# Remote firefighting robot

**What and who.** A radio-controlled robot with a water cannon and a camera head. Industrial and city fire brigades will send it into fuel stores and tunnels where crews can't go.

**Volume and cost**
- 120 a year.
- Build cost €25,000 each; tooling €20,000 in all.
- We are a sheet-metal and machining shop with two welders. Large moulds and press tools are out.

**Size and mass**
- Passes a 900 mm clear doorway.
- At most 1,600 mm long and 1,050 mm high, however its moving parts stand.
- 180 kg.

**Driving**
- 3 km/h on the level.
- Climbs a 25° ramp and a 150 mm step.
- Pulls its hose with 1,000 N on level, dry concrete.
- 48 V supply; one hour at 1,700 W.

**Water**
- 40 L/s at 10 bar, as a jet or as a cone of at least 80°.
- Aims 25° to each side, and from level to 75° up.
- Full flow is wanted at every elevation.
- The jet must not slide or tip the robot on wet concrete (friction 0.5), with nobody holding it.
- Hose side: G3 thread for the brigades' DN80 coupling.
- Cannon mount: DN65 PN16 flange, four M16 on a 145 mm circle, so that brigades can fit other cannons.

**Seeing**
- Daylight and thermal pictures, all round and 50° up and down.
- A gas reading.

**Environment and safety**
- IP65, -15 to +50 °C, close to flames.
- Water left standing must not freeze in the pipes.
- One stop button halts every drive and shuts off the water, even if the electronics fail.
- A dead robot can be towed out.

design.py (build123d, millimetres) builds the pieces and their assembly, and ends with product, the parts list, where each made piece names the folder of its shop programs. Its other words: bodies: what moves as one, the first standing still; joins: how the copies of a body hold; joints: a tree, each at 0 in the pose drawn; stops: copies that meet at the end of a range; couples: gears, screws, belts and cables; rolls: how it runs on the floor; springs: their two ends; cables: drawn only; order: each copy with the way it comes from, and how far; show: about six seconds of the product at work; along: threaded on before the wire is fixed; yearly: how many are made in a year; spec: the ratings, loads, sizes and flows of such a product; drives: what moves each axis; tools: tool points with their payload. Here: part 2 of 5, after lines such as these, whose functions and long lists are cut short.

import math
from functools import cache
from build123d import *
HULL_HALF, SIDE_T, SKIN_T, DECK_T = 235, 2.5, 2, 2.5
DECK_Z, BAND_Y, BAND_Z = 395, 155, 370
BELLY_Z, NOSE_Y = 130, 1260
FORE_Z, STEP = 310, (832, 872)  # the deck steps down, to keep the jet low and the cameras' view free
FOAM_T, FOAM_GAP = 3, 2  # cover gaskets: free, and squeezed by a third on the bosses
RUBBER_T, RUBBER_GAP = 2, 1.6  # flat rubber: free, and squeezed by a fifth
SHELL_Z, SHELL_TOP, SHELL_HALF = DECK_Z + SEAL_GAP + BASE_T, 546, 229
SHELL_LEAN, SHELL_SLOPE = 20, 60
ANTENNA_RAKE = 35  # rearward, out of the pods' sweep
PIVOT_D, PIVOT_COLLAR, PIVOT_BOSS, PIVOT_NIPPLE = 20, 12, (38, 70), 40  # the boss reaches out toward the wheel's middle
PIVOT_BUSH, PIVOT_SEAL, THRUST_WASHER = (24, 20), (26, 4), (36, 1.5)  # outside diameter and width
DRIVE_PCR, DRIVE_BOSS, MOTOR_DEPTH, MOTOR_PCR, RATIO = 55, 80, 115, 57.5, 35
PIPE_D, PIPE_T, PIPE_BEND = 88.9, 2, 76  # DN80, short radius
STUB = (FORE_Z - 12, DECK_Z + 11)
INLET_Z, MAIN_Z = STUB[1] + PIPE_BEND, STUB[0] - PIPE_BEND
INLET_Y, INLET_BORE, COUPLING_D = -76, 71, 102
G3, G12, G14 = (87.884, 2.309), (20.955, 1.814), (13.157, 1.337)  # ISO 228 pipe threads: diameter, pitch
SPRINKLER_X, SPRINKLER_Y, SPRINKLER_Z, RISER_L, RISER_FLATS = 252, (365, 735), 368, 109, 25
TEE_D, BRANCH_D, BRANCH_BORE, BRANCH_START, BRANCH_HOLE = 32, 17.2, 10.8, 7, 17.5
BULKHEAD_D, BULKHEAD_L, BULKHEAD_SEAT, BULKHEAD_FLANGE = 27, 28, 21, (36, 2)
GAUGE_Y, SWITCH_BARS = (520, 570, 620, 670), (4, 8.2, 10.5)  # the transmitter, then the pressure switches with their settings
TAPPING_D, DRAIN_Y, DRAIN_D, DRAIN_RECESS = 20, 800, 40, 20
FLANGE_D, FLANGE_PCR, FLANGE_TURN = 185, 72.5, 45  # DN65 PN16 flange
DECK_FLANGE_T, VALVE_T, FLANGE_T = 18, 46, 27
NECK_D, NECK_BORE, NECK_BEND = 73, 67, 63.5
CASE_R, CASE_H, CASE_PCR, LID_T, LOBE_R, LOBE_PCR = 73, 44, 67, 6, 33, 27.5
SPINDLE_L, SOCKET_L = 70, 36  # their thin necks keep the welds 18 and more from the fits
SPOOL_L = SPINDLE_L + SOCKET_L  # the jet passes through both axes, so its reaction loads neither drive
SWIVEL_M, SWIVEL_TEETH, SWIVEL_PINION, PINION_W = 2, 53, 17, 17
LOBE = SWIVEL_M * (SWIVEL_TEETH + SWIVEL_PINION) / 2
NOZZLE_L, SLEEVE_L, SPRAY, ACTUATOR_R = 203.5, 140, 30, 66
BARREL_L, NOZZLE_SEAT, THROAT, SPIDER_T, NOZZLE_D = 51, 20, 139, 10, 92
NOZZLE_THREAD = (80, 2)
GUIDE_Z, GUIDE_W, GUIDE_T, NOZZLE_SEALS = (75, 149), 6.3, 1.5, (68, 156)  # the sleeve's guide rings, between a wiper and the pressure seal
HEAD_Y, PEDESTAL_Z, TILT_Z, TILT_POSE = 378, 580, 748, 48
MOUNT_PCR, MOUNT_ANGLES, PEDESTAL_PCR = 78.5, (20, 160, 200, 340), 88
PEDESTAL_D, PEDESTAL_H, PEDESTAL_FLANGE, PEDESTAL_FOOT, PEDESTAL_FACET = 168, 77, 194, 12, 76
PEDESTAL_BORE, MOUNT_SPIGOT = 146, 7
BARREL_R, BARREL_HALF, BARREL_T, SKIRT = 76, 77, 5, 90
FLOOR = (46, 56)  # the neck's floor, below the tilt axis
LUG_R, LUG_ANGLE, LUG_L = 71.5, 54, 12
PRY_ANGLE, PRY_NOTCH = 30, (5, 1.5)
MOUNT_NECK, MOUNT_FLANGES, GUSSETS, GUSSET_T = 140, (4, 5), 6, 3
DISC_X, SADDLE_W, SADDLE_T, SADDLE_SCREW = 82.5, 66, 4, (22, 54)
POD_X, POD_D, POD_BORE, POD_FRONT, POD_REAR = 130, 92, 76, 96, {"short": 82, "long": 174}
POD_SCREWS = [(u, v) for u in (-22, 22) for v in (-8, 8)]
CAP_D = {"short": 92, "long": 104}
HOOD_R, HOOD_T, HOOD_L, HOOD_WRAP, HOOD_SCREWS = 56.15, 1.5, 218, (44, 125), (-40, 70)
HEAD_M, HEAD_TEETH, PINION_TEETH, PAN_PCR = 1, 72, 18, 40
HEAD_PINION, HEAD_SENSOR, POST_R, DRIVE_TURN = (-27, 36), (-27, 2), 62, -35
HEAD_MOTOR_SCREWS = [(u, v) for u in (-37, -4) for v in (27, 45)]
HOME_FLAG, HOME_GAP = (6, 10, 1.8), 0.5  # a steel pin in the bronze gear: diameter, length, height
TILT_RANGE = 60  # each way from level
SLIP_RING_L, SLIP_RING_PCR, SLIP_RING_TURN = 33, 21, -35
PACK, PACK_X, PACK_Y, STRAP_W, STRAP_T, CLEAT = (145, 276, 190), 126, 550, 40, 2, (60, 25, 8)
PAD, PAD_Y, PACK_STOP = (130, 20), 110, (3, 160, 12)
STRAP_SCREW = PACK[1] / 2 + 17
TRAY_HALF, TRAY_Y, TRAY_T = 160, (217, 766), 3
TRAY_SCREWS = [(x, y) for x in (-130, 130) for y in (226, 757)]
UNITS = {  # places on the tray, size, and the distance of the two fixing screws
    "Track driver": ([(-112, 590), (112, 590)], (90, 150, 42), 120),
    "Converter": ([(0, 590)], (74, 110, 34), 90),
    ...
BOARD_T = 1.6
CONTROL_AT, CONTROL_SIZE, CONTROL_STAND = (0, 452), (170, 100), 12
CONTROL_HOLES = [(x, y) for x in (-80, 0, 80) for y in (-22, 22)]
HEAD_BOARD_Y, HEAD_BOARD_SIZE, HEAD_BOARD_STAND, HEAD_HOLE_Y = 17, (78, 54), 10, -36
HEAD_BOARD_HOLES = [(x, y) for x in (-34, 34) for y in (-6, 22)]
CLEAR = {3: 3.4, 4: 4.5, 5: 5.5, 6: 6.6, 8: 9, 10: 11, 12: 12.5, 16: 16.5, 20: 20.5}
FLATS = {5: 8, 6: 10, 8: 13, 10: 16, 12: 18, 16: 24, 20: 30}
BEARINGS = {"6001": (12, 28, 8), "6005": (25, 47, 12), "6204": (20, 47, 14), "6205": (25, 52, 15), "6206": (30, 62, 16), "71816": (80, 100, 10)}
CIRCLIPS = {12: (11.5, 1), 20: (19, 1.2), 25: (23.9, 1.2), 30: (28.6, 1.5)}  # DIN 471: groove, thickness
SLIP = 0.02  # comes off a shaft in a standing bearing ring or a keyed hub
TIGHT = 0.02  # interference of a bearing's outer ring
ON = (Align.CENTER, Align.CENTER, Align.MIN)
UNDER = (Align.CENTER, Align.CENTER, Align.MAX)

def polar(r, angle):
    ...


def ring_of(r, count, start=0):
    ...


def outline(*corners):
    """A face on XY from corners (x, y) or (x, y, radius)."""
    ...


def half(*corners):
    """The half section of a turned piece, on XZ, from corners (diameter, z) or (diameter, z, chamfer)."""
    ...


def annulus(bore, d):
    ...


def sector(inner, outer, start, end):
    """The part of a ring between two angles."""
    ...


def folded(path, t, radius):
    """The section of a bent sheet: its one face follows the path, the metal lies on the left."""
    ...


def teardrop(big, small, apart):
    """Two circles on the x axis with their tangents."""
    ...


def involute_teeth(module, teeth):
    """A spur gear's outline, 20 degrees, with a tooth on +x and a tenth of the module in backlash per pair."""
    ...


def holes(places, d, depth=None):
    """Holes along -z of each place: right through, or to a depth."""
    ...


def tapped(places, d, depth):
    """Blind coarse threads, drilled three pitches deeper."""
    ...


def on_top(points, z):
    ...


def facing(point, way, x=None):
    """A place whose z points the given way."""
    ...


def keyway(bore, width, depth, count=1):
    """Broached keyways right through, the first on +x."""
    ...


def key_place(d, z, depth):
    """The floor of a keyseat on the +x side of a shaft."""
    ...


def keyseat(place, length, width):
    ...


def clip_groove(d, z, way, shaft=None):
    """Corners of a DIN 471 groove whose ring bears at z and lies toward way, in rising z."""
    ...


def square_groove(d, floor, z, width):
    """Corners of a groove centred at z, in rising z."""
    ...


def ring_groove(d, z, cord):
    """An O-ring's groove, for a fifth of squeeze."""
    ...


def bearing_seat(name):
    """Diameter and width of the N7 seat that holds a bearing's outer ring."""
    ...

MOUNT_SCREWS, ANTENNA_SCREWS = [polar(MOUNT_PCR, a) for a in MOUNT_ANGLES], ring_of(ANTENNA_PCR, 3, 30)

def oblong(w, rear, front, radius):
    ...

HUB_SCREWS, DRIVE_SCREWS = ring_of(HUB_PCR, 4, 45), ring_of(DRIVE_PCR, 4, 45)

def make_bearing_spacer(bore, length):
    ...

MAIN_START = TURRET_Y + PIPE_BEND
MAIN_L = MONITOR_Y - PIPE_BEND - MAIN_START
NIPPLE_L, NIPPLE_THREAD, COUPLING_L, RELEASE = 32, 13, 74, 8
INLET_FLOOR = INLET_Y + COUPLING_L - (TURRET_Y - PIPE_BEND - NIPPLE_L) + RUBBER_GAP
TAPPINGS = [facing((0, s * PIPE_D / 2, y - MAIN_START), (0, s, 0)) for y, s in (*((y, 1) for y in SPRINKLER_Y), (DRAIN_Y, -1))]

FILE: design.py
TEE_FOOT, DRAIN_H = MAIN_Z + PIPE_D / 2 - 4 - SPRINKLER_Z, MAIN_Z - PIPE_D / 2 + PIPE_T - BELLY_Z
GAUGE_HOLES, GAUGE_BOSS_L = [facing((0, PIPE_D / 2, y - MAIN_START), (0, 1, 0)) for y in GAUGE_Y], 22


def make_pipe(d, wall, length):
    with BuildPart() as pipe:
        extrude(annulus(d - 2 * wall, d), length)
    return pipe.part


def make_inlet_stub():
    return make_pipe(PIPE_D, PIPE_T, STUB[1] - STUB[0])


def make_neck_spool():
    return make_pipe(NECK_D, (NECK_D - NECK_BORE) / 2, SPOOL_L)


def make_gauge_boss():
    """Carries the pressure transmitter or a pressure switch on a G1/4 thread; z = 0 is the main pipe's crown."""
    top = GAUGE_BOSS_L
    with BuildPart() as boss:
        revolve(half((5, -PIPE_T), (11.8, -PIPE_T, 0.3), (11.8, 0), (22, 0, 1), (22, top, 0.5), (G14[0], top), (G14[0], top - 13), (11.8, top - 13), (11.8, top - 17), (5, top - 19)), Axis.Z)
    return boss.part


def make_main_pipe():
    with BuildPart() as pipe:
        extrude(annulus(PIPE_D - 2 * PIPE_T, PIPE_D), MAIN_L)
        holes(TAPPINGS, TAPPING_D, 8)
        holes(GAUGE_HOLES, 12, 8)
    return pipe.part


def make_elbow(d, wall, bend, angle=90):
    """A butt-weld elbow that starts along +z and turns toward +x."""
    with BuildPart() as elbow:
        revolve(annulus(d - 2 * wall, d), Axis((bend, 0, 0), (0, 1, 0)), angle)
    return elbow.part


def make_inlet_nipple():
    """Welded to the inlet elbow; its free end has the G3 thread."""
    with BuildPart() as nipple:
        revolve(half((PIPE_D - 2 * PIPE_T, 0), (PIPE_D, 0), (PIPE_D, NIPPLE_THREAD - 5), (84, NIPPLE_THREAD - 5), (84, NIPPLE_THREAD), (G3[0], NIPPLE_THREAD),
                     (G3[0], NIPPLE_L, 1.5), (76, NIPPLE_L, 0.5), (76, 7)), Axis.Z)
    return nipple.part


def make_flat_gasket(bore, d):
    with BuildPart() as gasket:
        extrude(annulus(bore, d), RUBBER_T)
    return gasket.part


def make_inlet_gasket():
    return make_flat_gasket(73, 88)


def make_sprinkler_tee():
    """Stands in the main pipe's crown; z = 0 is the axis of the two branches that are welded into it."""
    shank = TAPPING_D - 0.2
    with BuildPart() as tee:
        revolve(half((13, TEE_FOOT, 0.5), (shank, TEE_FOOT, 0.5), (shank, -22), (TEE_D, -16), (TEE_D, 16, 1), (0, 16), (0, 9), (13, 9)), Axis.Z)
        holes([Rot(0, 90, 0)], BRANCH_HOLE)
    return tee.part


BRANCH_L = HULL_HALF - BULKHEAD_SEAT - BRANCH_START


def make_sprinkler_branch():
    return make_pipe(BRANCH_D, (BRANCH_D - BRANCH_BORE) / 2, BRANCH_L)


def make_bulkhead_socket():
    """Ends a branch in a G1/2 thread outside the hull; z = 0 is the side's outer face, where its flange is seal-welded in the open."""
    d, face = BULKHEAD_FLANGE
    with BuildPart() as socket:
        revolve(half((BRANCH_HOLE, -BULKHEAD_L, 0.5), (BULKHEAD_D, -BULKHEAD_L, 1), (BULKHEAD_D, 0), (d, 0), (d, face), (G12[0], face), (G12[0], face - 14), (19.1, face - 14),
                     (19.1, face - 20), (12, face - 20), (12, -BULKHEAD_SEAT), (BRANCH_HOLE, -BULKHEAD_SEAT)), Axis.Z)
    return socket.part


def make_drain_boss():
    """From the belly's outside up to the main pipe's floor; the G1/2 drain valve lies sunk in its recess."""
    seat, spigot = DRAIN_RECESS, TAPPING_D - 0.2
    with BuildPart() as boss:
        revolve(half((DRAIN_D - 6, 0, 0.5), (DRAIN_D, 0, 1), (DRAIN_D, seat + 12), (spigot, seat + 23), (spigot, DRAIN_H), (12, DRAIN_H, 0.5), (12, seat + 18), (19.1, seat + 18),
                     (19.1, seat + 13), (G12[0], seat + 13), (G12[0], seat), (DRAIN_D - 6, seat)), Axis.Z)
    return boss.part


def make_sprinkler_riser():
    """From hexagon bar; G1/2 male below, G1/2 female above."""
    waists = [c for z in (25, 53, 79) for c in ((27, z), (23, z), (23, z + 8), (27, z + 8))]
    with BuildPart() as riser:
        revolve(half((12, -13), (G12[0], -13, 1.2), (G12[0], -3.15), (18, -3.15), (18, 0), (27, 0, 0.5), *waists, (27, RISER_L, 1), (G12[0], RISER_L), (G12[0], RISER_L - 14),
                     (19.1, RISER_L - 14), (19.1, RISER_L - 19), (12, RISER_L - 19)), Axis.Z)
        hexagon(RISER_FLATS, -13, RISER_L, Mode.INTERSECT)
    return riser.part


# ======================================================================== Monitor
# Slew and elevation share one swivel. Its z runs with the water from the socket's face; its motor sits on +x.

FLANGE_BOLTS = ring_of(FLANGE_PCR, 4, FLANGE_TURN)
CASE_SCREWS = [polar(CASE_PCR, angle) for angle in (70, 160, -160, -70)]
STUD_TOP, STUD_SEAT = CASE_H + LID_T + 10, 11
CASE_STEP, CASE_ROOM = 22, (112, 42)  # where the lobe starts; pockets of gear and pinion
LOBE_SCREWS = [(LOBE + x, y) for x, y in (polar(LOBE_PCR, a) for a in (-90, 0, 90))]
SWIVEL_BEARING, SWIVEL_GEAR = 6, (26, 30, 42)  # lower bearing; gear's hub, teeth and far face
SWIVEL_KEYS = [Rot(0, 0, angle) * key_place(80, 34, 2.5) for angle in (0, 180)]
SWIVEL_SEAL, GUARD_SEAL, LID_SEAL, LID_BORE, MOTOR_HOLE = -11.3, 0.5, CASE_H + 3.5, 86.2, 41
SEAL_BORE, SEAL_SPAN = 76, (-15.5, -7.5)
SPINDLE_THREAD, NUT_FOOT, NUT_ROOM, NUT_PINS = (78, 1.5), -3, 92, ring_of(42, 2)
WEEP_Z, WEEP_D, GREASE_AT = -4.5, 5, (-52, 0)  # what passes the pressure seal runs out ahead of the guard seal and the bearings
DRAIN_PORT = facing((-FLANGE_D / 2, 0, SEAL_SPAN[0] - 1.5), (-1, 0, 0))
END_STOP, NOTCH_R = (226, 242), 44  # a block in the case stands in a notch of the gear
# The notches end in tooth gaps, 2 to 5 degrees beyond each range; elevation turns its gear backward.
SLEW_NOTCH, ELEVATION_NOTCH = ([(k + 0.5) * 360 / SWIVEL_TEETH for k in gaps] for gaps in ((28, 40), (32, 48)))
YOKE_SCREWS = ring_of(50, 3)
ACTUATOR_SCREWS = [(ACTUATOR_R, -13), (ACTUATOR_R, 13)]
AIM_SCREWS = [(y, -x) for x, y in ACTUATOR_SCREWS]


def make_deck_flange():
    """DN65 PN16 face on a spigot that is welded to the DN80 elbow."""
    low = STUB[0] - FORE_Z
    with BuildPart() as flange:
        revolve(half((PIPE_D - 2 * PIPE_T, low), (PIPE_D, low), (PIPE_D, 0), (FLANGE_D, 0), (FLANGE_D, DECK_FLANGE_T, 1), (NECK_BORE, DECK_FLANGE_T, 0.5), (NECK_BORE, 10)), Axis.Z)
        holes(on_top(FLANGE_BOLTS, 0), 16)
    return flange.part


def socket_bore(stock=0):
    """Corners of a socket's inside: the pilot, the room for the nut, the pressure seal's bore."""
    (floor, mouth), d = SEAL_SPAN, SEAL_BORE - 2 * stock
    return [(99.92, 0), (99.92, SWIVEL_BEARING, 0.8), (NUT_ROOM, SWIVEL_BEARING, 1), (NUT_ROOM, mouth), (d, mouth, 1.2 + stock), (d, floor), (NECK_BORE, floor)]


def weep_hole(r):
    return facing((r, 0, WEEP_Z), (1, 0, 0))


def make_monitor_flange():
    """DN65 PN16 below, the slew swivel's socket above, and a G1/4 port for the monitor's drain."""
    with BuildPart() as flange:
        revolve(half((NECK_BORE, -FLANGE_T, 0.5), (FLANGE_D, -FLANGE_T, 1), (FLANGE_D, 0, 1), *socket_bore()), Axis.Z)
        holes(on_top(FLANGE_BOLTS, 0), 18)
        tapped(on_top(CASE_SCREWS, 0), 6, STUD_SEAT)
        holes([weep_hole(FLANGE_D / 2)], WEEP_D, FLANGE_D / 2)
        holes([DRAIN_PORT], G14[0], 13)
        with Locations(DRAIN_PORT * Pos(0, 0, -20.5)):
            CounterSinkHole(WEEP_D / 2, 11.8 / 2, 45, counter_sink_angle=118)
    return flange.part


def make_swivel_socket(stock=0):
    """The seal's bore keeps its stock until the gooseneck is welded."""
    with BuildPart() as socket:
        revolve(half((NECK_BORE, -SOCKET_L), (NECK_D, -SOCKET_L), (NECK_D, -23), (88, -18), (96, -12), (2 * CASE_R, -11, 0.5), (2 * CASE_R, 0, 0.5), *socket_bore(stock)), Axis.Z)
        holes(on_top(CASE_SCREWS, 0), 6)
        holes([weep_hole(CASE_R)], WEEP_D, CASE_R)
    return socket.part


def make_swivel_spindle():
    d, nose, m, end = 80 - SLIP, SEAL_BORE - 0.25, SPINDLE_THREAD[0], SEAL_SPAN[0] + 0.8
    with BuildPart() as spindle:
        revolve(half((NECK_BORE - 1, end, 0.5), (nose, end, 0.8), *ring_groove(nose, SWIVEL_SEAL, 2.5), (nose, NUT_FOOT), (m, NUT_FOOT + 1), (m, SWIVEL_BEARING - 2),
                     (nose, SWIVEL_BEARING - 2), (nose, SWIVEL_BEARING + 0.5), (d, SWIVEL_BEARING + 0.5, 0.5), (d, SWIVEL_GEAR[2]),
                     (86, SWIVEL_GEAR[2], 0.3), *ring_groove(86, LID_SEAL, 2.5), (86, 52, 1), (NECK_D, 52), (NECK_D, SPINDLE_L), (NECK_BORE - 1, SPINDLE_L, 0.5)), Axis.Z)
        for place in SWIVEL_KEYS:
            keyseat(place, 14, 6)
    return spindle.part


def make_spindle_nut():
    """Clamps gear and inner rings on the spindle, which preloads the matched pair, and carries the guard seal."""
    m, d = SPINDLE_THREAD[0], NUT_ROOM - 0.3
    with BuildPart() as nut:
        revolve(half((m, NUT_FOOT), (d, NUT_FOOT, 0.5), *ring_groove(d, GUARD_SEAL, 2.5), (d, SWIVEL_BEARING - 1.5), (86, SWIVEL_BEARING - 1.5), (86, SWIVEL_BEARING),
                     (m, SWIVEL_BEARING)), Axis.Z)
        holes([p * Rot(180, 0, 0) for p in on_top(NUT_PINS, NUT_FOOT)], 2.5, 2.5)  # for a pin spanner
    return nut.part


def case_outline(lobe=True):
    with BuildSketch() as shape:
        if lobe:
            add(teardrop(CASE_R, LOBE_R, LOBE))
        else:
            Circle(CASE_R - 0.5)
        with Locations(*FLANGE_BOLTS):  # the flange screws and their key pass here
            Circle(13, mode=Mode.SUBTRACT)
    return shape.sketch


def gear_room():
    with BuildSketch() as room:
        Circle(CASE_ROOM[0] / 2)
        add(sector(NOTCH_R + 2, CASE_R, *END_STOP), mode=Mode.SUBTRACT)
        fillet([v for v in room.vertices() if v.X < 0 and Vector(v).length > NOTCH_R + 3], 5.2)
    return room.sketch


def make_swivel_case():
    floor = SWIVEL_GEAR[1] - 1
    with BuildPart() as case:
        extrude(case_outline(False), CASE_STEP)
        extrude(Pos(0, 0, CASE_STEP) * case_outline(), CASE_H - CASE_STEP)
        with BuildSketch(Plane.XY.offset(floor)):
            add(gear_room())
            with Locations((LOBE, 0)):
                Circle(CASE_ROOM[1] / 2)
        extrude(amount=CASE_H - floor, mode=Mode.SUBTRACT)
        holes([Pos()], 94)
        holes([Pos(0, 0, SWIVEL_GEAR[0])], bearing_seat("71816")[0], SWIVEL_GEAR[0])
        holes(on_top(CASE_SCREWS, 0), CLEAR[6])
        tapped(on_top(LOBE_SCREWS, CASE_H), 5, 12)
    return case.part


def make_swivel_lid():
    with BuildPart() as lid:
        extrude(case_outline(), LID_T)
        revolve(half((0, 0), (LID_BORE, 0), (LID_BORE, LID_T - 0.8), (LID_BORE + 1.6, LID_T), (0, LID_T)), Axis.Z, mode=Mode.SUBTRACT)
        holes([Pos(LOBE, 0)], MOTOR_HOLE)  # leaves the motor room to be set to the mesh
        holes(on_top(CASE_SCREWS, 0), CLEAR[6])
        holes(on_top(LOBE_SCREWS, 0), CLEAR[5])
        holes([Pos(*GREASE_AT)], 6)
    return lid.part


def stop_notch(span):
    with BuildSketch() as notch:
        add(sector(NOTCH_R, CASE_R, *span))
        fillet(notch.vertices(), 3.2)
    return notch.sketch


def make_swivel_gear(span=ELEVATION_NOTCH):
    hub, teeth, face = SWIVEL_GEAR
    bore = 80.06  # F8: it slides over the bearings' seat
    with BuildPart() as gear:
        with BuildSketch(Plane.XY.offset(teeth)):
            add(involute_teeth(SWIVEL_M, SWIVEL_TEETH))
            add(stop_notch(span), mode=Mode.SUBTRACT)
        extrude(amount=face - teeth)
        with Locations((0, 0, hub)):
            Cylinder(43, teeth - hub, align=ON)
        revolve(half((0, hub), (81, hub), (bore, hub + 0.5), (bore, face - 0.5), (81, face), (0, face)), Axis.Z, mode=Mode.SUBTRACT)
        keyway(80, 6, 1.7, len(SWIVEL_KEYS))
    return gear.part


def make_slew_gear():
    return make_swivel_gear(SLEW_NOTCH)


def make_swivel_pinion():
    """Keyed, and shut in between the case's floor and the motor's pilot."""
    with BuildPart() as pinion:
        extrude(involute_teeth(SWIVEL_M, SWIVEL_PINION), PINION_W)
        revolve(half((0, 0), (14, 0), (14, PINION_W - 0.5), (15, PINION_W), (0, PINION_W)), Axis.Z, mode=Mode.SUBTRACT)
        keyway(14, 5, 2.3)
    return pinion.part


# ---- Nozzle; z runs with the water from the last elbow, the actuator lies on +x
SPIDER_Z = BARREL_L + RUBBER_GAP
STEM_Z, BARREL_SEAL = SPIDER_Z + SPIDER_T, BARREL_L - 5
STEM_L = THROAT - STEM_Z


def make_monitor_barrel():
    m, nose = NOZZLE_THREAD[0], 75.9
    with BuildPart() as barrel:
        revolve(half((NECK_BORE, 0), (NECK_D, 0), (NECK_D, 5), (m + 5, 11), (m + 5, NOZZLE_SEAT - 5), (m, NOZZLE_SEAT - 5), (m, NOZZLE_SEAT), (m - 3, NOZZLE_SEAT),
                     (m - 3, NOZZLE_SEAT + 4), (m, NOZZLE_SEAT + 4), (m, NOZZLE_SEAT + 18, 1.2), (nose, NOZZLE_SEAT + 18), *ring_groove(nose, BARREL_SEAL, 2.5),
                     (nose, BARREL_L, 0.8), (NECK_BORE, BARREL_L)), Axis.Z)
    return barrel.part


def make_nozzle_body():
    """M80 x 2 at the back. The ring gap between its flare and the baffle equals an orifice of 37: 46 L/s at 10 bar."""
    m, d = NOZZLE_THREAD[0], NOZZLE_D - 0.5
    wiper, seal = (square_groove(d, NOZZLE_D - 4.3, z, 3.15) for z in NOZZLE_SEALS)  # 14 % of squeeze, to slide
    guides = [c for z in GUIDE_Z for c in square_groove(d, NOZZLE_D - 2 * GUIDE_T, z, GUIDE_W + 0.2)]
    with BuildPart() as body:
        revolve(half((m, NOZZLE_SEAT), (d, NOZZLE_SEAT, 0.5), *wiper, *guides, *seal, (d, THROAT + 23, 1.5), (84, THROAT + 23), (56, THROAT + 9), (56, THROAT - 2),
                     (66, THROAT - 37), (66, STEM_Z), (76, STEM_Z), (76, NOZZLE_SEAT + 20, 1), (m + 1, NOZZLE_SEAT + 20), (m + 1, NOZZLE_SEAT + 16), (m, NOZZLE_SEAT + 16)), Axis.Z)
    return body.part


def make_nozzle_gasket():
    """Presses the spider onto its seat."""
    return make_flat_gasket(NECK_BORE, 75)


def make_nozzle_spider():
    """Three vanes carry the water's thrust on the baffle."""
    with BuildPart() as spider:
        with BuildSketch():
            add(annulus(62, 75.7))
            Circle(11)
            with PolarLocations(20, 3):
                Rectangle(28, 8)
            Circle(CLEAR[8] / 2, mode=Mode.SUBTRACT)
        extrude(amount=SPIDER_T)
    return spider.part


def make_baffle_stem():
    with BuildPart() as stem:
        revolve(half((0, 0), (16, 0, 0.5), (16, STEM_L + 3, 0.5), (0, STEM_L + 3)), Axis.Z)
        tapped([Pos(0, 0, STEM_L + 3), Rot(180, 0, 0)], 8, 19)
    return stem.part


def make_baffle():
    with BuildPart() as baffle:
        revolve(half((CLEAR[8], 3), (16.1, 3), (16.1, 0), (19.2, 0), (70, 25.4), (70, 30, 1), (15, 30, 0.5), (15, 18), (CLEAR[8], 18)), Axis.Z)
    return baffle.part


def make_spray_sleeve():
    """Forward it gathers the cone into a jet; drawn back it lets the 90 degree cone pass. Its hard-anodised bore touches only the guide rings and seals."""
    with BuildPart() as sleeve:
        revolve(half((NOZZLE_D, 0, 1), (108, 0, 0.5), (108, SLEEVE_L - 44), (124, SLEEVE_L - 28), (124, SLEEVE_L, 2), (114, SLEEVE_L), (NOZZLE_D, SLEEVE_L - 11)), Axis.Z)
        tapped([p * Rot(180, 0, 0) for p in on_top(YOKE_SCREWS, 0)], 4, 9)
    return sleeve.part


def make_actuator_plate():
    with BuildPart() as plate:
        with BuildSketch():  # one lobe for the actuator, one for the aim switch
            add([Rot(0, 0, angle) * teardrop(NOZZLE_D / 2 + 1, 21, ACTUATOR_R) for angle in (0, -90)])
        extrude(amount=5)
        holes([Pos()], NOZZLE_THREAD[0] + 0.3)
        holes([Pos(ACTUATOR_R, 0)], 13)
        holes(on_top(ACTUATOR_SCREWS + AIM_SCREWS, 0), CLEAR[4])
    return plate.part


def make_sleeve_yoke():
    with BuildPart() as yoke:
        extrude(teardrop(57, 11, ACTUATOR_R), 5)
        holes([Pos()], NOZZLE_D + 0.8)
        holes([Pos(ACTUATOR_R, 0)], CLEAR[6])
        holes(on_top(YOKE_SCREWS, 0), CLEAR[4])
    return yoke.part


# ======================================================================== Camera head
# Pan and tilt share one drive. Its z runs along the shaft from the motor plate toward the gear and the bearing.

HEAD_GEAR, HEAD_BEARING = (4, 14, 36), 36  # gear's near face, far face of its teeth, end of its hub
PAN_PLATE = PEDESTAL_H - 8 - HEAD_BEARING  # above the pedestal's foot
PAN_FLOOR = TILT_Z - FLOOR[1] - PEDESTAL_Z - PAN_PLATE
POSTS = [(-POST_R, 0), (POST_R, 0)]
PEDESTAL_SCREWS = ring_of(PEDESTAL_PCR, 4, 45)
PAN_SCREWS, SLIP_RING_SCREWS = ring_of(PAN_PCR, 4, 45), ring_of(SLIP_RING_PCR, 2, SLIP_RING_TURN)
FACET = facing((0, -PEDESTAL_FACET, PEDESTAL_FOOT), (0, -1, 0), (0, 0, 1))
GEAR_KEY, CABLE_WINDOW = key_place(25, 20, 2.5), facing((0, -4, -17), (0, -1, 0), (0, 0, 1))
FLAG_PLACE = Rot(0, 0, DRIVE_TURN + TILT_RANGE) * Pos(*HEAD_SENSOR)  # the tilt finds its home at the lower end of its range
DISC_KEYS = [key_place(25, s * 69, 2.5) for s in (-1, 1)]
LUGS = [polar(LUG_R, LUG_ANGLE), polar(LUG_R, 180 - LUG_ANGLE), (-LUG_R, -sum(FLOOR) / 2), (LUG_R, -sum(FLOOR) / 2)]
DOWELS = [(-46, -sum(FLOOR) / 2), (46, -sum(FLOOR) / 2)]
DOWEL_SLIP = 4.03  # the left half slides over the dowels
SADDLE_SCREWS = [(s * SADDLE_SCREW[0], t * SADDLE_SCREW[1]) for s in (-1, 1) for t in (-1, 1)]
POD_FLAT = POD_X - DISC_X - SADDLE_T
BEZEL_SCREWS, CAMERA_SCREWS = ring_of(42, 4, 45), ring_of(31, 3, 90)
CAP_SCREWS, CAP_SCREW_ANGLES = ring_of(42, 4), (-30, -150)  # in the long pod's end; across the short one's
PRY_NOTCHES = [polar(BARREL_R, angle) for angle in (PRY_ANGLE, 180 - PRY_ANGLE)]
WINDOW_SEAT = -12 + 5 + 2 * RUBBER_GAP


def make_head_mount():
    """Its spigot seals in the pedestal's bore with an O-ring; every hole lies outside that seal."""
    h, d = PEDESTAL_Z - SHELL_TOP, PEDESTAL_BORE - 0.1
    top, foot, neck = h + MOUNT_SPIGOT, MOUNT_FLANGES[0], h - MOUNT_FLANGES[1]
    with BuildPart() as mount:
        revolve(half((130, 0, 0.5), (170, 0), (170, foot), (MOUNT_NECK, foot), (MOUNT_NECK, neck), (190, neck), (190, h), (d, h),
                     *ring_groove(d, h + MOUNT_SPIGOT / 2, 2.5), (d, top, 0.8), (130, top, 0.5)), Axis.Z)
        holes(on_top(MOUNT_SCREWS, h), CLEAR[5], h)  # the upper ones are the driver's way, and the pedestal's foot covers them
        holes(on_top(PEDESTAL_SCREWS, h), CLEAR[5], 5)
    return mount.part


def make_mount_gusset():
    """Stands on the mount's neck between its flanges; x is outward."""
    h = PEDESTAL_Z - SHELL_TOP - sum(MOUNT_FLANGES) - 0.2
    with BuildPart() as gusset:
        extrude(outline((0, 0, 1), (8, 0), (16, h), (0, h, 1)), GUSSET_T / 2, both=True)
    return gusset.part


def make_pedestal():
    d, w = bearing_seat("6005")
    roof = PAN_PLATE + HEAD_BEARING
    with BuildPart() as pedestal:
        revolve(half((PEDESTAL_BORE, 0, 1), (PEDESTAL_FLANGE, 0, 1), (PEDESTAL_FLANGE, 6), (PEDESTAL_D, PEDESTAL_FOOT), (PEDESTAL_D, PEDESTAL_H - 2), (2 * BARREL_R, PEDESTAL_H), (62, PEDESTAL_H),
                     (62, roof + 35, 1), (d, roof + 35, 0.8), (d, roof + w + 4), (d - 6, roof + w + 4), (d - 6, roof + w), (d, roof + w), (d, roof, 0.5), (PEDESTAL_BORE, roof, 2)), Axis.Z)
        with Locations(FACET):
            Box(PEDESTAL_H, PEDESTAL_D, 10, align=(Align.MIN, Align.CENTER, Align.MIN), mode=Mode.SUBTRACT)
        holes(on_top(PEDESTAL_SCREWS, 0), 5)
        holes(on_top(POSTS, 0), 4)
    return pedestal.part


def make_pan_shaft():
    d, collar = 25 - SLIP, HEAD_BEARING + 28
    with BuildPart() as shaft:
        revolve(half((14, 1, 1), (d, 1, 0.5), *clip_groove(25, HEAD_GEAR[0] - 0.05, -1, d), (d, collar), (32, collar, 0.8), (32, PAN_FLOOR - 6), (96, PAN_FLOOR - 6, 0.5), (96, PAN_FLOOR, 0.5),
                     (30, PAN_FLOOR), (30, PAN_FLOOR + 6, 0.8), (14, PAN_FLOOR + 6, 1.5)), Axis.Z)
        holes(on_top(PAN_SCREWS, 0), CLEAR[5])
        keyseat(GEAR_KEY, 14, 6)
    return shaft.part


def make_pan_spacer():
    return make_bearing_spacer(25, 4)

def make_tilt_shaft():
    d, end, clip = 25 - SLIP, DISC_X - 0.2, DISC_X - 2.95
    with BuildPart() as shaft:
        revolve(half((14, -end, 1), (d, -end, 0.5), *clip_groove(25, -clip, -1, d), (d, -HEAD_BEARING), (30, -HEAD_BEARING, 0.5), (30, HEAD_GEAR[0], 0.5), (d, HEAD_GEAR[0]),
                     *clip_groove(25, clip, 1, d), (d, end, 0.5), (14, end, 1)), Axis.Z)
        for place in (GEAR_KEY, *DISC_KEYS):
            keyseat(place, 14, 6)
        with BuildSketch(Plane(CABLE_WINDOW)):
            SlotOverall(28, 11)
        extrude(amount=12, mode=Mode.SUBTRACT)
    return shaft.part


def make_head_gear():
    near, far, end = HEAD_GEAR
    with BuildPart() as gear:
        extrude(Pos(0, 0, near) * involute_teeth(HEAD_M, HEAD_TEETH), far - near)
        revolve(half((0, far), (36, far), (36, end - 4), (31, end - 1.5), (31, end), (0, end)), Axis.Z)
        revolve(half((0, near), (26, near), (25, near + 0.5), (25, end - 0.3), (25.6, end), (0, end)), Axis.Z, mode=Mode.SUBTRACT)
        keyway(25, 6, 1.7)
        holes([FLAG_PLACE], HOME_FLAG[0])
    return gear.part


PINION_SCREW = facing((7, 0, 18.5), (1, 0, 0))


def make_head_pinion():
    with BuildPart() as pinion:
        extrude(Pos(0, 0, 3.5) * involute_teeth(HEAD_M, PINION_TEETH), 11)
        with Locations((0, 0, 14.5)):
            Cylinder(7, 8, align=ON)
        holes([Pos()], 6)
        holes([PINION_SCREW], 4, 6)
    return pinion.part


def make_motor_plate():
    with BuildPart() as plate:
        extrude(outline((-68, -6, 4), (-28, -6, 8), (-13, -24, 12), (13, -24, 12), (28, -6, 8), (68, -6, 4), (68, 6, 4), (24, 18, 8), (4, 52, 5), (-44, 52, 6), (-44, 18, 8), (-68, 6, 4)), -3)
        holes([Pos()], 34)
        holes([Pos(*HEAD_PINION)], 10)
        holes(on_top(HEAD_MOTOR_SCREWS, 0), CLEAR[3])
        holes(on_top(POSTS, 0), CLEAR[4])
        holes([Pos(*HEAD_SENSOR)], 5)
        holes(on_top(SLIP_RING_SCREWS, 0), 3)
    return plate.part


CAST_FILLET = 1
FLOOR_SCREWS = [facing((x, -FLOOR[1], z), (0, -1, 0)) for x, z in PAN_SCREWS if z > 0]
TILT_POSTS = [polar(POST_R, DRIVE_TURN), polar(POST_R, DRIVE_TURN + 180)]


def barrel_skin(r, end, stock=0):
    """Half a tee: the barrel along +z up to end, and the neck along -y."""
    with BuildPart() as skin:
        with Locations((0, 0, -stock)):
            Cylinder(r, end + stock, align=ON, rotation=(0, 0, 90))
        with Locations(facing((0, 0, 0), (0, -1, 0), (0, 0, -1))):
            Cylinder(r - 0.3, SKIRT, align=ON)
        split(bisect_by=Plane.XY.offset(-stock))
    return skin.part


def barrel_rooms(right, stock):
    """What the wax die's core leaves hollow: the drive's room above the floor and the skirt below it."""
    inside, roof = BARREL_R - BARREL_T, BARREL_HALF - 6 - BARREL_T
    with BuildPart() as room:
        with BuildSketch(Plane.XY.offset(-5)):
            Circle(inside)
            split(bisect_by=Plane.XZ.offset(FLOOR[0]), keep=Keep.BOTTOM)
            with Locations(*LUGS[:2]):
                Circle(8, mode=Mode.SUBTRACT)
            for angle in (DRIVE_TURN, DRIVE_TURN + 180) if right else ():  # posts for the motor plate
                with Locations(Rot(0, 0, angle) * Pos(POST_R + 5, 0)):
                    SlotCenterToCenter(10, 11, mode=Mode.SUBTRACT)
            offset(amount=-2)
            offset(amount=2)  # rounds the corners
        extrude(amount=roof + 5)
        with Locations((0, 0, HEAD_BEARING - stock)):
            Cylinder(29, 50, align=ON, mode=Mode.SUBTRACT)
        fillet(room.edges().group_by(Axis.Z)[-1], CAST_FILLET)
    with BuildPart() as skirt:
        with Locations(facing((0, -FLOOR[1], 0), (0, -1, 0), (0, 0, -1))):
            Cylinder(inside - 0.5, SKIRT, align=ON)
        split(bisect_by=Plane.XY.offset(roof), keep=Keep.BOTTOM)
        split(bisect_by=Plane.XY.offset(-5))
        with Locations(*on_top(LUGS[2:], -5)):
            Cylinder(8, 50, align=ON, mode=Mode.SUBTRACT)
        fillet([e for e in skirt.edges() if e.center().Z > 45 and e.center().Y > 1 - FLOOR[1] - SKIRT], CAST_FILLET)
    return [room.part, skirt.part]


def make_barrel_half(right, stock=0):
    """z is outward from the seam, y is up. With stock it is the casting before machining."""
    _, seat, w = BEARINGS["6005"]
    wall = BARREL_HALF - 6
    with BuildPart() as part:
        add(barrel_skin(BARREL_R, BARREL_HALF, stock))
        add(barrel_rooms(right, stock), mode=Mode.SUBTRACT)
        holes([facing((0, -FLOOR[1] - 1, 0), (0, -1, 0), (0, 0, -1))], 30.6, 12)
        holes([Pos(0, 0, BARREL_HALF)], 140, BARREL_HALF - wall)
        fillet(part.edges().filter_by_position(Axis.Z, wall, wall), CAST_FILLET)
        holes([Pos(0, 0, wall)], seat - 6 - 2 * stock, 40)
        for (x, y), angle in zip(LUGS, (LUG_ANGLE, 180 - LUG_ANGLE, 180, 0)):  # grooves for the screws
            with BuildSketch(Plane.XY.offset(LUG_L)):
                with Locations(Pos(x, y) * Rot(0, 0, angle) * Pos(6, 0)):
                    SlotCenterToCenter(12, 8.4)
            extrude(amount=BARREL_HALF, mode=Mode.SUBTRACT)
        if not stock:
            holes([Pos(0, 0, HEAD_BEARING + w)], seat - TIGHT, w)
            holes([Pos(0, 0, wall)], seat, wall - HEAD_BEARING - w - 2)
            holes(on_top(LUGS, LUG_L), 4 if right else CLEAR[4], LUG_L)
            for d, depth in ((4 if right else DOWEL_SLIP, 8), (3.8, 9)):
                holes([p * Rot(180, 0, 0) for p in on_top(DOWELS, 0)], d, depth)
            holes(FLOOR_SCREWS, 5, FLOOR[1] - FLOOR[0])
            holes([p * Rot(180, 0, 0) for p in on_top(PRY_NOTCHES, 0)], *PRY_NOTCH)
            if right:
                tapped([p * Rot(180, 0, 0) for p in on_top(TILT_POSTS, 0)], 4, 9)
    return part.part


def make_right_barrel_half():
    return make_barrel_half(True)


def make_left_barrel_half():
    return make_barrel_half(False)


def make_tilt_disc():
    """z is outward from the barrel's seam; x is along the pod."""
    hub = HEAD_BEARING + BEARINGS["6005"][2]
    with BuildPart() as disc:
        revolve(half((25, hub, 0.3), (32, hub, 0.8), (32, DISC_X - 10), (138, DISC_X - 10, 0.5), (138, DISC_X - 5), (2 * BARREL_R - 1, DISC_X - 5, 0.5), (2 * BARREL_R - 1, DISC_X, 1),
                     (38, DISC_X), (38, DISC_X - 3), (25, DISC_X - 3, 0.3)), Axis.Z)
        keyway(25, 6, 1.7)
        holes(on_top(SADDLE_SCREWS, 0), 5)
    return disc.part


def make_pod_saddle():
    with BuildPart() as saddle:
        with BuildSketch():
            RectangleRounded(SADDLE_W, 2 * SADDLE_SCREW[1] + 18, 9)
        extrude(amount=SADDLE_T)
        holes([Pos()], 14)
        holes(on_top(SADDLE_SCREWS, 0), CLEAR[5])
        with Locations(*[p * Rot(180, 0, 0) for p in on_top(POD_SCREWS, 0)]):
            CounterSinkHole(CLEAR[4] / 2, 4.6, counter_sink_angle=90)
    return saddle.part


def pod_radial(angle, z, r=POD_D / 2):
    return facing((*polar(r, angle), z), (*polar(1, angle), 0))


def pod_flat(side):
    return facing((side * POD_FLAT, 0, 0), (side, 0, 0), (0, 0, 1))


def make_pod(kind, side):
    """z is along the line of sight, y is up; the flat toward the barrel lies on that side of x."""
    rear, flat = -POD_REAR[kind], pod_flat(side)
    with BuildPart() as pod:
        revolve(half((POD_BORE, rear, 1), (POD_D, rear, 0.5), (POD_D, POD_FRONT, 0.5), (POD_BORE, POD_FRONT, 1)), Axis.Z)
        with Locations(flat):
            Box(SADDLE_W + 0.4, 60, 10, align=ON, mode=Mode.SUBTRACT)
        holes([flat], 14, 9)
        holes([flat * p for p in on_top(POD_SCREWS, 0)], 4, 9)
        holes([pod_radial(90, z) for z in HOOD_SCREWS], 3, 10)
        if kind == "long":
            tapped([p * Rot(180, 0, 0) for p in on_top(CAP_SCREWS, rear)], 3, 8)
        else:
            holes([pod_radial(a, rear + 5) for a in CAP_SCREW_ANGLES], 4, 10)
        tapped(on_top(BEZEL_SCREWS, POD_FRONT), 3, 8)
    return pod.part


def make_camera_pod():
    return make_pod("long", 1)


def make_thermal_pod():
    return make_pod("short", -1)


def make_pod_cap(kind, screws=()):
    d = POD_BORE - 0.1
    with BuildPart() as cap:
        revolve(half((0, -5), (CAP_D[kind], -5, 1), (CAP_D[kind], 0, 0.5), (d, 0), *ring_groove(d, 12, 2.5), (d, 17, 1), (64, 17, 0.5), (64, 0), (0, 0)), Axis.Z)
        for place in on_top(screws, -5):
            with Locations(place * Rot(180, 0, 0)):
                CounterSinkHole(CLEAR[3] / 2, 3.4, counter_sink_angle=90)
    return cap.part


def make_camera_cap():
    return make_pod_cap("long", CAP_SCREWS)


def make_thermal_cap():
    return make_pod_cap("short")


def make_pod_bezel():
    d = POD_BORE - 0.1
    with BuildPart() as bezel:
        revolve(half((50.3, -12, 0.3), (d, -12, 1), *ring_groove(d, -6.5, 2.5), (d, 0), (POD_D, 0, 0.5), (POD_D, 6, 0.5), (54, 6), (40, -1), (40, WINDOW_SEAT), (50.3, WINDOW_SEAT)), Axis.Z)
        holes(on_top(BEZEL_SCREWS, 0), CLEAR[3])
        tapped([p * Rot(180, 0, 0) for p in on_top(CAMERA_SCREWS, -12)], 3, 7)
    return bezel.part


def make_window_gasket():
    return make_flat_gasket(40, 50)


def make_hood():
    """Reaches far down on the outer side, +x; it is turned end for end on the other pod."""
    r = HOOD_R + HOOD_T / 2
    with BuildPart() as hood:
        with BuildSketch():
            with BuildLine():
                CenterArc((0, 0), r, 90 - HOOD_WRAP[1], sum(HOOD_WRAP))
            trace(line_width=HOOD_T)
        extrude(amount=HOOD_L / 2, both=True)
        holes([pod_radial(90, s * (HOOD_SCREWS[1] - HOOD_SCREWS[0]) / 2, r + 2) for s in (-1, 1)], CLEAR[3], 5)
    return hood.part


# ======================================================================== Mounts for the electrics

FLOOR_Z, TRAY_FOOT = BELLY_Z + SKIN_T, DECK_Z + FOAM_GAP
PACK_Z, TRAY_Z = FLOOR_Z + FOAM_GAP, TRAY_FOOT + TRAY_T


def unit_screws(name):
    return [(0, s * UNITS[name][2] / 2) for s in (-1, 1)]


def strap_path():
    top, w = FOAM_GAP + PACK[2] - 3 + STRAP_T, PACK[1] / 2 + 0.5 + STRAP_T
    lip, tip = CLEAT[2] + STRAP_T, STRAP_SCREW + 12
    return [(tip, lip), (w, lip), (w, top), (-w, top), (-w, lip), (-tip, lip)]


def make_battery_strap():
    with BuildPart() as strap:
        extrude(Plane.YZ * folded(strap_path(), STRAP_T, STRAP_T), STRAP_W / 2, both=True)
        holes(on_top([(0, -STRAP_SCREW), (0, STRAP_SCREW)], CLEAT[2] + STRAP_T), CLEAR[6], STRAP_T)
    return strap.part


def make_battery_pad():
    """Keeps the pack pressed up into its strap."""
    with BuildPart() as pad:
        with BuildSketch():
            RectangleRounded(*PAD, 2)
        extrude(amount=FOAM_T)
    return pad.part


def make_equipment_tray():
    with BuildPart() as tray:
        with BuildSketch():
            add(oblong(TRAY_HALF, *TRAY_Y, 8))
            with Locations((-106, 703), (106, 703)):  # ways for the motor cables
                RectangleRounded(84, 56, 10, mode=Mode.SUBTRACT)
            with Locations((0, 703), (-125, 262)):
                RectangleRounded(46, 36, 10, mode=Mode.SUBTRACT)
        extrude(amount=TRAY_T)
        holes(on_top(TRAY_SCREWS, 0), CLEAR[5] + 0.5)
        holes([Pos(*at) * Pos(*p) for name, unit in UNITS.items() for at in unit[0] for p in unit_screws(name)], CLEAR[4])
        holes([Pos(*CONTROL_AT) * Pos(*p) for p in CONTROL_HOLES], 4.2)
    return tray.part


def make_board(size, points):
    with BuildPart() as board:
        with BuildSketch():
            RectangleRounded(*size, 3)
        extrude(amount=BOARD_T)
        holes(on_top(points, 0), 3.2)
    return board.part


def make_control_board():
    return make_board(CONTROL_SIZE, CONTROL_HOLES)


def make_head_board():
    return make_board(HEAD_BOARD_SIZE, HEAD_BOARD_HOLES)


# ======================================================================== Bought parts, drawn to their catalogue sizes

def make_round(*corners):
    with BuildPart() as part:
        revolve(half(*corners), Axis.Z)
    return part.part


def make_ring(bore, d, length):
    return make_round((bore, 0), (d, 0), (d, length), (bore, length))


def hexagon(flats, low, high, mode=Mode.ADD):
    with BuildSketch() as shape:
        RegularPolygon(flats / 2, 6, major_radius=False)
    extrude(Pos(0, 0, low) * shape.sketch, high - low, mode=mode)


def make_screw(kind, d, length):
    key = {3: 2.5, 4: 3, 5: 4, 6: 5, 8: 6, 16: 14}.get(d)
    with BuildPart() as screw:
        revolve(half((0, -length), (d, -length, min(0.12 * d, 0.6)), (d, 0), (0, 0)), Axis.Z)
        if kind == "Cap screw":
            head = {3: 5.5, 4: 7, 5: 8.5, 6: 10, 8: 13, 16: 24}[d]
            revolve(half((0, 0), (head, 0), (head, d, 0.08 * d), (0, d)), Axis.Z)
            hexagon(key, 0.45 * d, d, Mode.SUBTRACT)
        elif kind == "Button screw":
            head, h = {3: 5.7, 4: 7.6, 5: 9.5, 6: 10.5}[d], 0.55 * d
            revolve(half((0, 0), (head, 0), (head, 0.15 * h), (0.85 * head, 0.5 * h), (0.5 * head, h), (0, h)), Axis.Z)
            hexagon(0.62 * d, 0.3 * h, h, Mode.SUBTRACT)
        elif kind == "Countersunk screw":
            revolve(half((0, 0), (2.24 * d, 0), (d, -0.62 * d), (0, -0.62 * d)), Axis.Z)
            hexagon(0.62 * d, -0.44 * d, 0, Mode.SUBTRACT)
        elif kind == "Set screw":
            hexagon(d / 2, -d / 2, 0, Mode.SUBTRACT)
        else:
            hexagon(FLATS[d], 0, {5: 3.5, 8: 5.3, 10: 6.4, 12: 7.5}[d])
    return screw.part


def make_nut(d, flats, h, collar=0):
    with BuildPart() as nut:
        hexagon(flats, 0, h)
        if collar:
            revolve(half((0, h), (0.94 * flats, h), (0.8 * flats, h + collar), (0, h + collar)), Axis.Z)
        holes([Pos()], d)
    return nut.part


def make_bearing_ring(name, outer):
    bore, d, w = BEARINGS[name]
    race, rim = bore + 0.32 * (d - bore), d - 0.32 * (d - bore)
    if outer:
        return make_round((race + 0.1, 0.3), (rim, 0.3), (rim, 0), (d, 0), (d, w), (rim, w), (rim, w - 0.3), (race + 0.1, w - 0.3))
    return make_ring(bore, race, w)


def make_circlip(d):
    groove, t = CIRCLIPS[d]
    with BuildPart() as clip:
        extrude(annulus(groove, d + 2.4 + d / 14), t)
        with Locations((0, d / 2, 0)):
            Box(1.5 + d / 20, 16, 3 * t, mode=Mode.SUBTRACT)
    return clip.part


def make_o_ring(bore, cord):
    with BuildPart() as ring:
        Torus((bore + cord) / 2, cord / 2)
    return ring.part


def make_shaft_seal(bore, d):
    return make_round((d, 0), (d, 7), (bore + 1, 7), (bore - 0.4, 6), (bore + 1, 4.5), (bore - 0.4, 3), (bore + 2, 1), (bore + 5, 1), (bore + 5, 5), (d - 4, 5), (d - 4, 0))


def make_key(width, height, length):
    with BuildPart() as key:
        with BuildSketch():
            SlotOverall(length, width)
        extrude(amount=height)
    return key.part


def make_hex_spacer():
    with BuildPart() as spacer:
        hexagon(7, 0, HEAD_BEARING)
        with Locations((0, 0, HEAD_BEARING)):
            Cylinder(2, 7, align=ON)
        holes([Rot(180, 0, 0)], 4, 10)
    return spacer.part


def make_gland():
    with BuildPart() as gland:
        revolve(half((0, -8), (16, -8), (16, 0), (15.2, 0), (15.2, 5.5), (21.2, 5.5), (21.2, 19), (15.2, 25), (0, 25)), Axis.Z)
        hexagon(19, 0, 3.5)
        holes([Pos()], 7)
    return gland.part


def make_panel_unit(*front, back=26):
    """A unit with an M22 x 1 neck for a panel hole; front is its outline outside the panel."""
    return make_round((0, -back), (18, -back), (18, -14), (22, -14), (22, 0), *front)


def make_hull_camera():
    return make_panel_unit((30, 0), (30, 4), (27, 6), (20, 6), (18, 3), (10, 4.5), (0, 5))


def make_antenna(stout):
    """Hinged whip on an M10 x 1 stud, raked rearward."""
    steps = ([(10, 0), (10, 11), (6, 17), (6, 37), (12, 42), (12, 56), (5.5, 63), (5.5, 110), (9, 115), (9, 129), (6, 146), (0, 146)] if stout else
             [(7, 0), (7, 27), (2.6, 37), (2.6, 129), (6.5, 132), (6.5, 151), (2.6, 154), (2.6, 166), (5, 167), (5, 175), (0, 175)])
    knuckle = Pos(0, 0, 8) * Rot(ANTENNA_RAKE - SHELL_SLOPE, 0, 0)
    with BuildPart() as antenna:
        revolve(half((0, -18), (10, -18), (10, 0), (17, 0), (17, 3), (8, 4), (0, 4)), Axis.Z)
        with Locations(knuckle):
            Sphere(7.5)
        revolve(knuckle * half((0, 0), *steps), Axis(knuckle))
    return antenna.part


def make_isolator():
    """Its M22 x 1 neck comes through the wall from inside; z = 0 is the wall's inner face."""
    with BuildPart() as isolator:
        revolve(half((0, -34), (46, -34, 2), (46, 0, 1), (22, 0), (22, 14), (12, 14), (12, 22), (0, 22)), Axis.Z)
        with Locations((0, 0, 22)):  # the key
            Box(20, 5, 18, align=ON)
        with Locations(*on_top(ISOLATOR_STUDS, -34)):
            Cylinder(6, 8, align=UNDER)
    return isolator.part


def make_inlet_coupling():
    """DN80 male snap coupling; z is from its G3 end to the nose that the hose's claws catch behind."""
    return make_round((G3[0], 0, 1), (COUPLING_D, 0, 1), (COUPLING_D, 27), (92, 32), (81, 32), (81, COUPLING_L - 12), (89, COUPLING_L - 12), (89, COUPLING_L - 4), (85, COUPLING_L),
                      (INLET_BORE, COUPLING_L, 1), (INLET_BORE, INLET_FLOOR), (89, INLET_FLOOR), (89, INLET_FLOOR - 5), (G3[0], INLET_FLOOR - 5))


def make_release_ring():
    """Pushed toward the coupling's nose, it lifts the claws."""
    end = COUPLING_L - 12 - RELEASE
    return make_round((81.4, 32), (100, 32, 0.5), (100, 35, 0.5), (89, 35), (89, end, 2), (81.4, end))


def make_drain_valve():
    """Shown shut, as under pressure; its spring opens it when the hose is slack."""
    with BuildPart() as valve:
        revolve(half((8, -11), (G12[0], -11), (G12[0], 0), (24, 0), (24, 4), (20, 4), (20, 17, 1), (8, 17), (8, 6), (0, 6), (0, 0), (8, 0)), Axis.Z)
        hexagon(24, 4, 12)
        holes([Pos(0, 0, 17)], 8, 11)
    return valve.part


def make_monitor_drain():
    """Shown shut, as under pressure; its spring opens it when the main valve has shut."""
    with BuildPart() as valve:
        revolve(half((5, -11), (G14[0], -11), (G14[0], 0), (17, 0), (17, 9), (14, 9), (14, 16, 1), (0, 16), (0, 0), (5, 0)), Axis.Z)
        hexagon(17, 2, 9)
        holes([Pos(0, 0, 16)], 5, 11)
    return valve.part


def make_pressure_switch():
    with BuildPart() as switch:
        revolve(half((0, -11), (G14[0], -11), (G14[0], 0), (19, 0), (19, 2), (23, 2), (23, 38, 2), (12, 38), (12, 48), (0, 48)), Axis.Z)
        hexagon(24, 2, 16)
    return switch.part


def make_aim_switch():
    with BuildPart() as switch:
        with BuildSketch():
            RectangleRounded(40, 24, 3)
        extrude(amount=-40)
        holes(on_top([(x, 0) for x, _ in AIM_SCREWS], 0), 4, 10)
    return switch.part


def make_guide_ring():
    """A strip with a slanted cut."""
    with BuildPart() as ring:
        extrude(annulus(NOZZLE_D - 2 * GUIDE_T, NOZZLE_D - 0.12), GUIDE_W / 2, both=True)
        with Locations(Pos(NOZZLE_D / 2, 0) * Rot(45, 0, 0)):
            Box(10, 2, 3 * GUIDE_W, mode=Mode.SUBTRACT)
    return ring.part


def make_pivot_bush():
    d, length = PIVOT_BUSH
    return make_round((PIVOT_D, 0, 0.3), (d + 0.06, 0, 0.4), (d + 0.06, length, 0.4), (PIVOT_D, length, 0.3))


def make_pivot_seal():
    """Its lip faces out, so that grease can purge."""
    d, w = PIVOT_SEAL
    return make_round((d, 0), (d, w - 0.2), (d - 2, w - 0.2), (d - 2, 1.2), (PIVOT_D + 2.4, 1.2), (PIVOT_D + 1.2, 3.4), (PIVOT_D - 0.4, 3), (PIVOT_D + 1, 0))


def make_pressure_transmitter():
    with BuildPart() as transmitter:
        revolve(half((0, -11), (G14[0], -11), (G14[0], 0), (19, 0), (19, 40, 1), (12, 40), (12, 48), (0, 48)), Axis.Z)
        hexagon(19, 2, 10)
    return transmitter.part


def make_grease_nipple():
    with BuildPart() as nipple:
        revolve(half((0, -5), (6, -5), (6, 0), (4.5, 0), (4.5, 5), (6.5, 7), (4, 9.5), (0, 9.5)), Axis.Z)
        hexagon(7, 0, 3)
    return nipple.part


def make_sprinkler_elbow():
    with BuildPart() as elbow:
        revolve(half((0, -14), (27, -14, 3), (27, 23, 1), (0, 23)), Axis.Z)
        with Locations(Rot(0, -90, 0)):
            Cylinder(11.5, 15, align=ON)
            Cylinder(G12[0] / 2, 26, align=ON)
        holes([Pos(0, 0, 23)], G12[0], 14)
        holes([Pos(0, 0, 23)], 11, 28)
        holes([facing((-26, 0, 0), (-1, 0, 0))], 10, 26)
    return elbow.part


def make_spray_tip():
    with BuildPart() as tip:
        revolve(half((0, -11), (G12[0], -11), (G12[0], 0), (23, 0), (23, 17), (16, 23), (0, 23)), Axis.Z)
        hexagon(24, 0, 10)
        holes([Pos(0, 0, 14)], 11, 25)
        holes([Pos()], 3)
    return tip.part


# ---- Track drive units: the gearbox's z is outward from the hull's inner face, the motor's z along its shaft from its flange
MOTOR_ON_GEARBOX = facing((-74, 0, -MOTOR_DEPTH), (1, 0, 0), (0, 1, 0))
MOTOR_SCREWS, BRAKE_SCREWS, ENCODER_SCREWS = ring_of(MOTOR_PCR, 4, 45), ring_of(37, 3, 60), ring_of(27, 2, 90)
MOTOR_L, BRAKE_L, BRAKE_LEVER = 122, 36, 80
BRAKE_HOLES, WIRE_X, LEVER_Z, ANCHOR_T, ADJUSTER_L = [(x, -y) for x, y in BRAKE_SCREWS], BRAKE_LEVER - 6, 20, 4, 20
GEARBOX_OUTPUT = [(0, -125), (20, -125), (20, -74), (70, -74), (70, -64), (40, -64), (40, -8)]
GEARBOX_INPUT = [(0, 63), (20, 63), (20, 44), (44, 44), (44, 38), (34, 38), (34, 5)]


def room_for(corners):
    return [(d and d + 0.2, z) for d, z in corners]


def make_gearbox_case():
    with BuildPart() as case:
        for place in (Pos(0, 0, -12), MOTOR_ON_GEARBOX):
            with BuildSketch(Plane(place)):
                RectangleRounded(100, 100, 9)
            extrude(amount=12)
        with Locations(Pos(0, 0, -12)):
            Cylinder(44, 60, align=UNDER)
        with Locations(MOTOR_ON_GEARBOX):
            Cylinder(36, 32, align=ON)
        with Locations((0, 0, -MOTOR_DEPTH)):
            Box(90, 90, 90)
        revolve(half(*room_for(GEARBOX_OUTPUT), (DRIVE_BOSS, -8), (DRIVE_BOSS, 0), (0, 0)), Axis.Z, mode=Mode.SUBTRACT)
        revolve(MOTOR_ON_GEARBOX * half(*room_for(GEARBOX_INPUT), (80, 5), (80, 0), (0, 0)), Axis(MOTOR_ON_GEARBOX), mode=Mode.SUBTRACT)
        holes(on_top(DRIVE_SCREWS, 0), 8, 12)
        holes([MOTOR_ON_GEARBOX * p for p in on_top(MOTOR_SCREWS, 12)], 6, 12)
    return case.part


def make_gearbox_output():
    with BuildPart() as output:
        revolve(half(*GEARBOX_OUTPUT, (25, -8), (25, -62), (0, -62)), Axis.Z)
        with Locations((12, 0, -35)):
            Box(7.6, 8, 54, mode=Mode.SUBTRACT)
    return output.part


def make_gearbox_input():
    with BuildPart() as hub:
        revolve(half(*GEARBOX_INPUT, (19, 5), (19, 37), (0, 37)), Axis.Z)
        with Locations((9, 0, 21)):
            Box(6.6, 6, 32, mode=Mode.SUBTRACT)
    return hub.part


ROTOR = [(0, -MOTOR_L - BRAKE_L - 18), (12, -MOTOR_L - BRAKE_L - 18), (12, -105), (52, -105), (52, -20), (19, -20), (19, 35), (0, 35)]


def make_track_motor():
    with BuildPart() as motor:
        with BuildSketch():
            RectangleRounded(100, 100, 9)
        extrude(amount=-10)
        fins = [c for z in range(-100, -20, 10) for c in ((96, z), (90, z), (90, z + 4), (96, z + 4))]
        revolve(half((0, -MOTOR_L), (96, -MOTOR_L, 2), *fins, (96, -10), (79.95, -10), (79.95, 3), (0, 3)), Axis.Z)
        with Locations((50, 0, -85)):  # terminal box
            Box(22, 40, 44)
        revolve(half(*room_for(ROTOR)), Axis.Z, mode=Mode.SUBTRACT)
        holes(on_top(MOTOR_SCREWS, 0), CLEAR[6], 10)
        holes([p * Rot(180, 0, 0) for p in on_top(BRAKE_SCREWS, -MOTOR_L)], 5, 12)
    return motor.part


def make_track_motor_rotor():
    with BuildPart() as rotor:
        revolve(half(*ROTOR), Axis.Z)
        with Locations((9, 0, 20)):  # its key
            Box(6, 6, 25)
    return rotor.part


def make_brake():
    with BuildPart() as brake:
        revolve(half((13, 0), (88, 0), (88, 6), (84, 6), (84, 11), (88, 11), (88, BRAKE_L, 1), (13, BRAKE_L)), Axis.Z)
        with Locations((43, 0, LEVER_Z)):  # hand-release lever; 10 toward the anchor plate frees the brake
            Box(BRAKE_LEVER - 43, 10, 4, align=(Align.MIN, Align.CENTER, Align.CENTER))
        with Locations((49, 0, LEVER_Z - 2)):  # its switch is closed only while the lever rests on it
            Box(16, 20, 12, align=UNDER)
        holes([Pos(WIRE_X, 0)], 2)
        holes(on_top(BRAKE_HOLES, 0), CLEAR[5])
        holes(on_top(ENCODER_SCREWS, BRAKE_L), 3, 9)
    return brake.part


def make_brake_anchor():
    """Lies under the brake's screws and takes the thrust of the release cable's sheath."""
    with BuildPart() as plate:
        extrude(teardrop(44, 10, WIRE_X), ANCHOR_T)
        holes([Pos()], 30)
        holes(on_top(BRAKE_HOLES, 0), CLEAR[5])
        holes(on_top(ENCODER_SCREWS, 0), CLEAR[3])
        holes([Pos(WIRE_X, 0)], 6)
    return plate.part


def make_cable_adjuster():
    """Hollow M6 screw whose head takes the sheath; z = 0 is the anchor plate's back."""
    with BuildPart() as adjuster:
        revolve(half((0, -6), (6, -6, 0.5), (6, 10), (0, 10)), Axis.Z)
        hexagon(8, 10, ADJUSTER_L)
        holes([Pos(0, 0, ADJUSTER_L)], 5.2, 8)
        holes([Pos()], 2.4)
    return adjuster.part


def make_brake_release():
    """Its body ends in a socket for each sheath."""
    with BuildPart() as knob:
        add(make_panel_unit((28, 0), (28, 5), (12, 5), (12, 14), (34, 17), (34, 26, 2), (0, 26)))
        holes([Pos(s * 4, 0, -26) * Rot(180, 0, 0) for s in (-1, 1)], 5.2, 8)
    return knob.part


def make_encoder():
    with BuildPart() as encoder:
        revolve(half((12.4, 0), (62, 0), (62, 2), (44, 2), (44, 22, 2), (0, 22), (0, 16), (12.4, 16)), Axis.Z)
        holes(on_top(ENCODER_SCREWS, 0), CLEAR[3])
    return encoder.part


# ---- Gearmotors, actuator and valve
HEAD_MOTOR_SHAFT = [(0, -20), (16, -20), (16, -8), (5.98, -8), (5.98, 22), (0, 22)]
SWIVEL_MOTOR_SHAFT = [(0, -20.5), (14 - SLIP, -20.5), (14 - SLIP, 8), (36, 8), (36, 30), (0, 30)]  # 14 h8


def make_head_motor():
    """In the motor plate's coordinates."""
    u, v = HEAD_PINION
    with BuildPart() as motor:
        with BuildSketch(Plane.XY.offset(-3)):
            with Locations((u + 8, v)):
                RectangleRounded(46, 32, 4)
        extrude(amount=-22)
        with Locations(facing((u + 31, v, -14.5), (1, 0, 0))):
            Cylinder(11, 36, align=ON)
        revolve(Pos(u, v) * half(*room_for(HEAD_MOTOR_SHAFT)), Axis((u, v, 0), (0, 0, 1)), mode=Mode.SUBTRACT)
        holes(on_top(HEAD_MOTOR_SCREWS, -3), 3, 7)
    return motor.part


def make_head_motor_shaft():
    with BuildPart() as shaft:
        revolve(half(*HEAD_MOTOR_SHAFT), Axis.Z)
        with Locations((3.5, 0, 16)):
            Box(2, 8, 14, mode=Mode.SUBTRACT)
    return shaft.part


SLIP_ROTOR = [(0, -20), (12, -20), (12, -6), (7.8, -6), (7.8, 1), (13.9, 1), (13.9, 9), (0, 9)]  # with the bush that drives it


def make_slip_ring():
    """Hangs under the motor plate, in its coordinates."""
    with BuildPart() as ring:
        with BuildSketch(Plane.XY.offset(-3)):
            SlotCenterToCenter(2 * SLIP_RING_PCR, 8, rotation=SLIP_RING_TURN)
            Circle(14)
        extrude(amount=-2.5)
        with Locations((0, 0, -3)):
            Cylinder(11, SLIP_RING_L, align=UNDER)
        revolve(half(*room_for(SLIP_ROTOR)), Axis.Z, mode=Mode.SUBTRACT)
        holes(on_top(SLIP_RING_SCREWS, 0), CLEAR[3])
    return ring.part
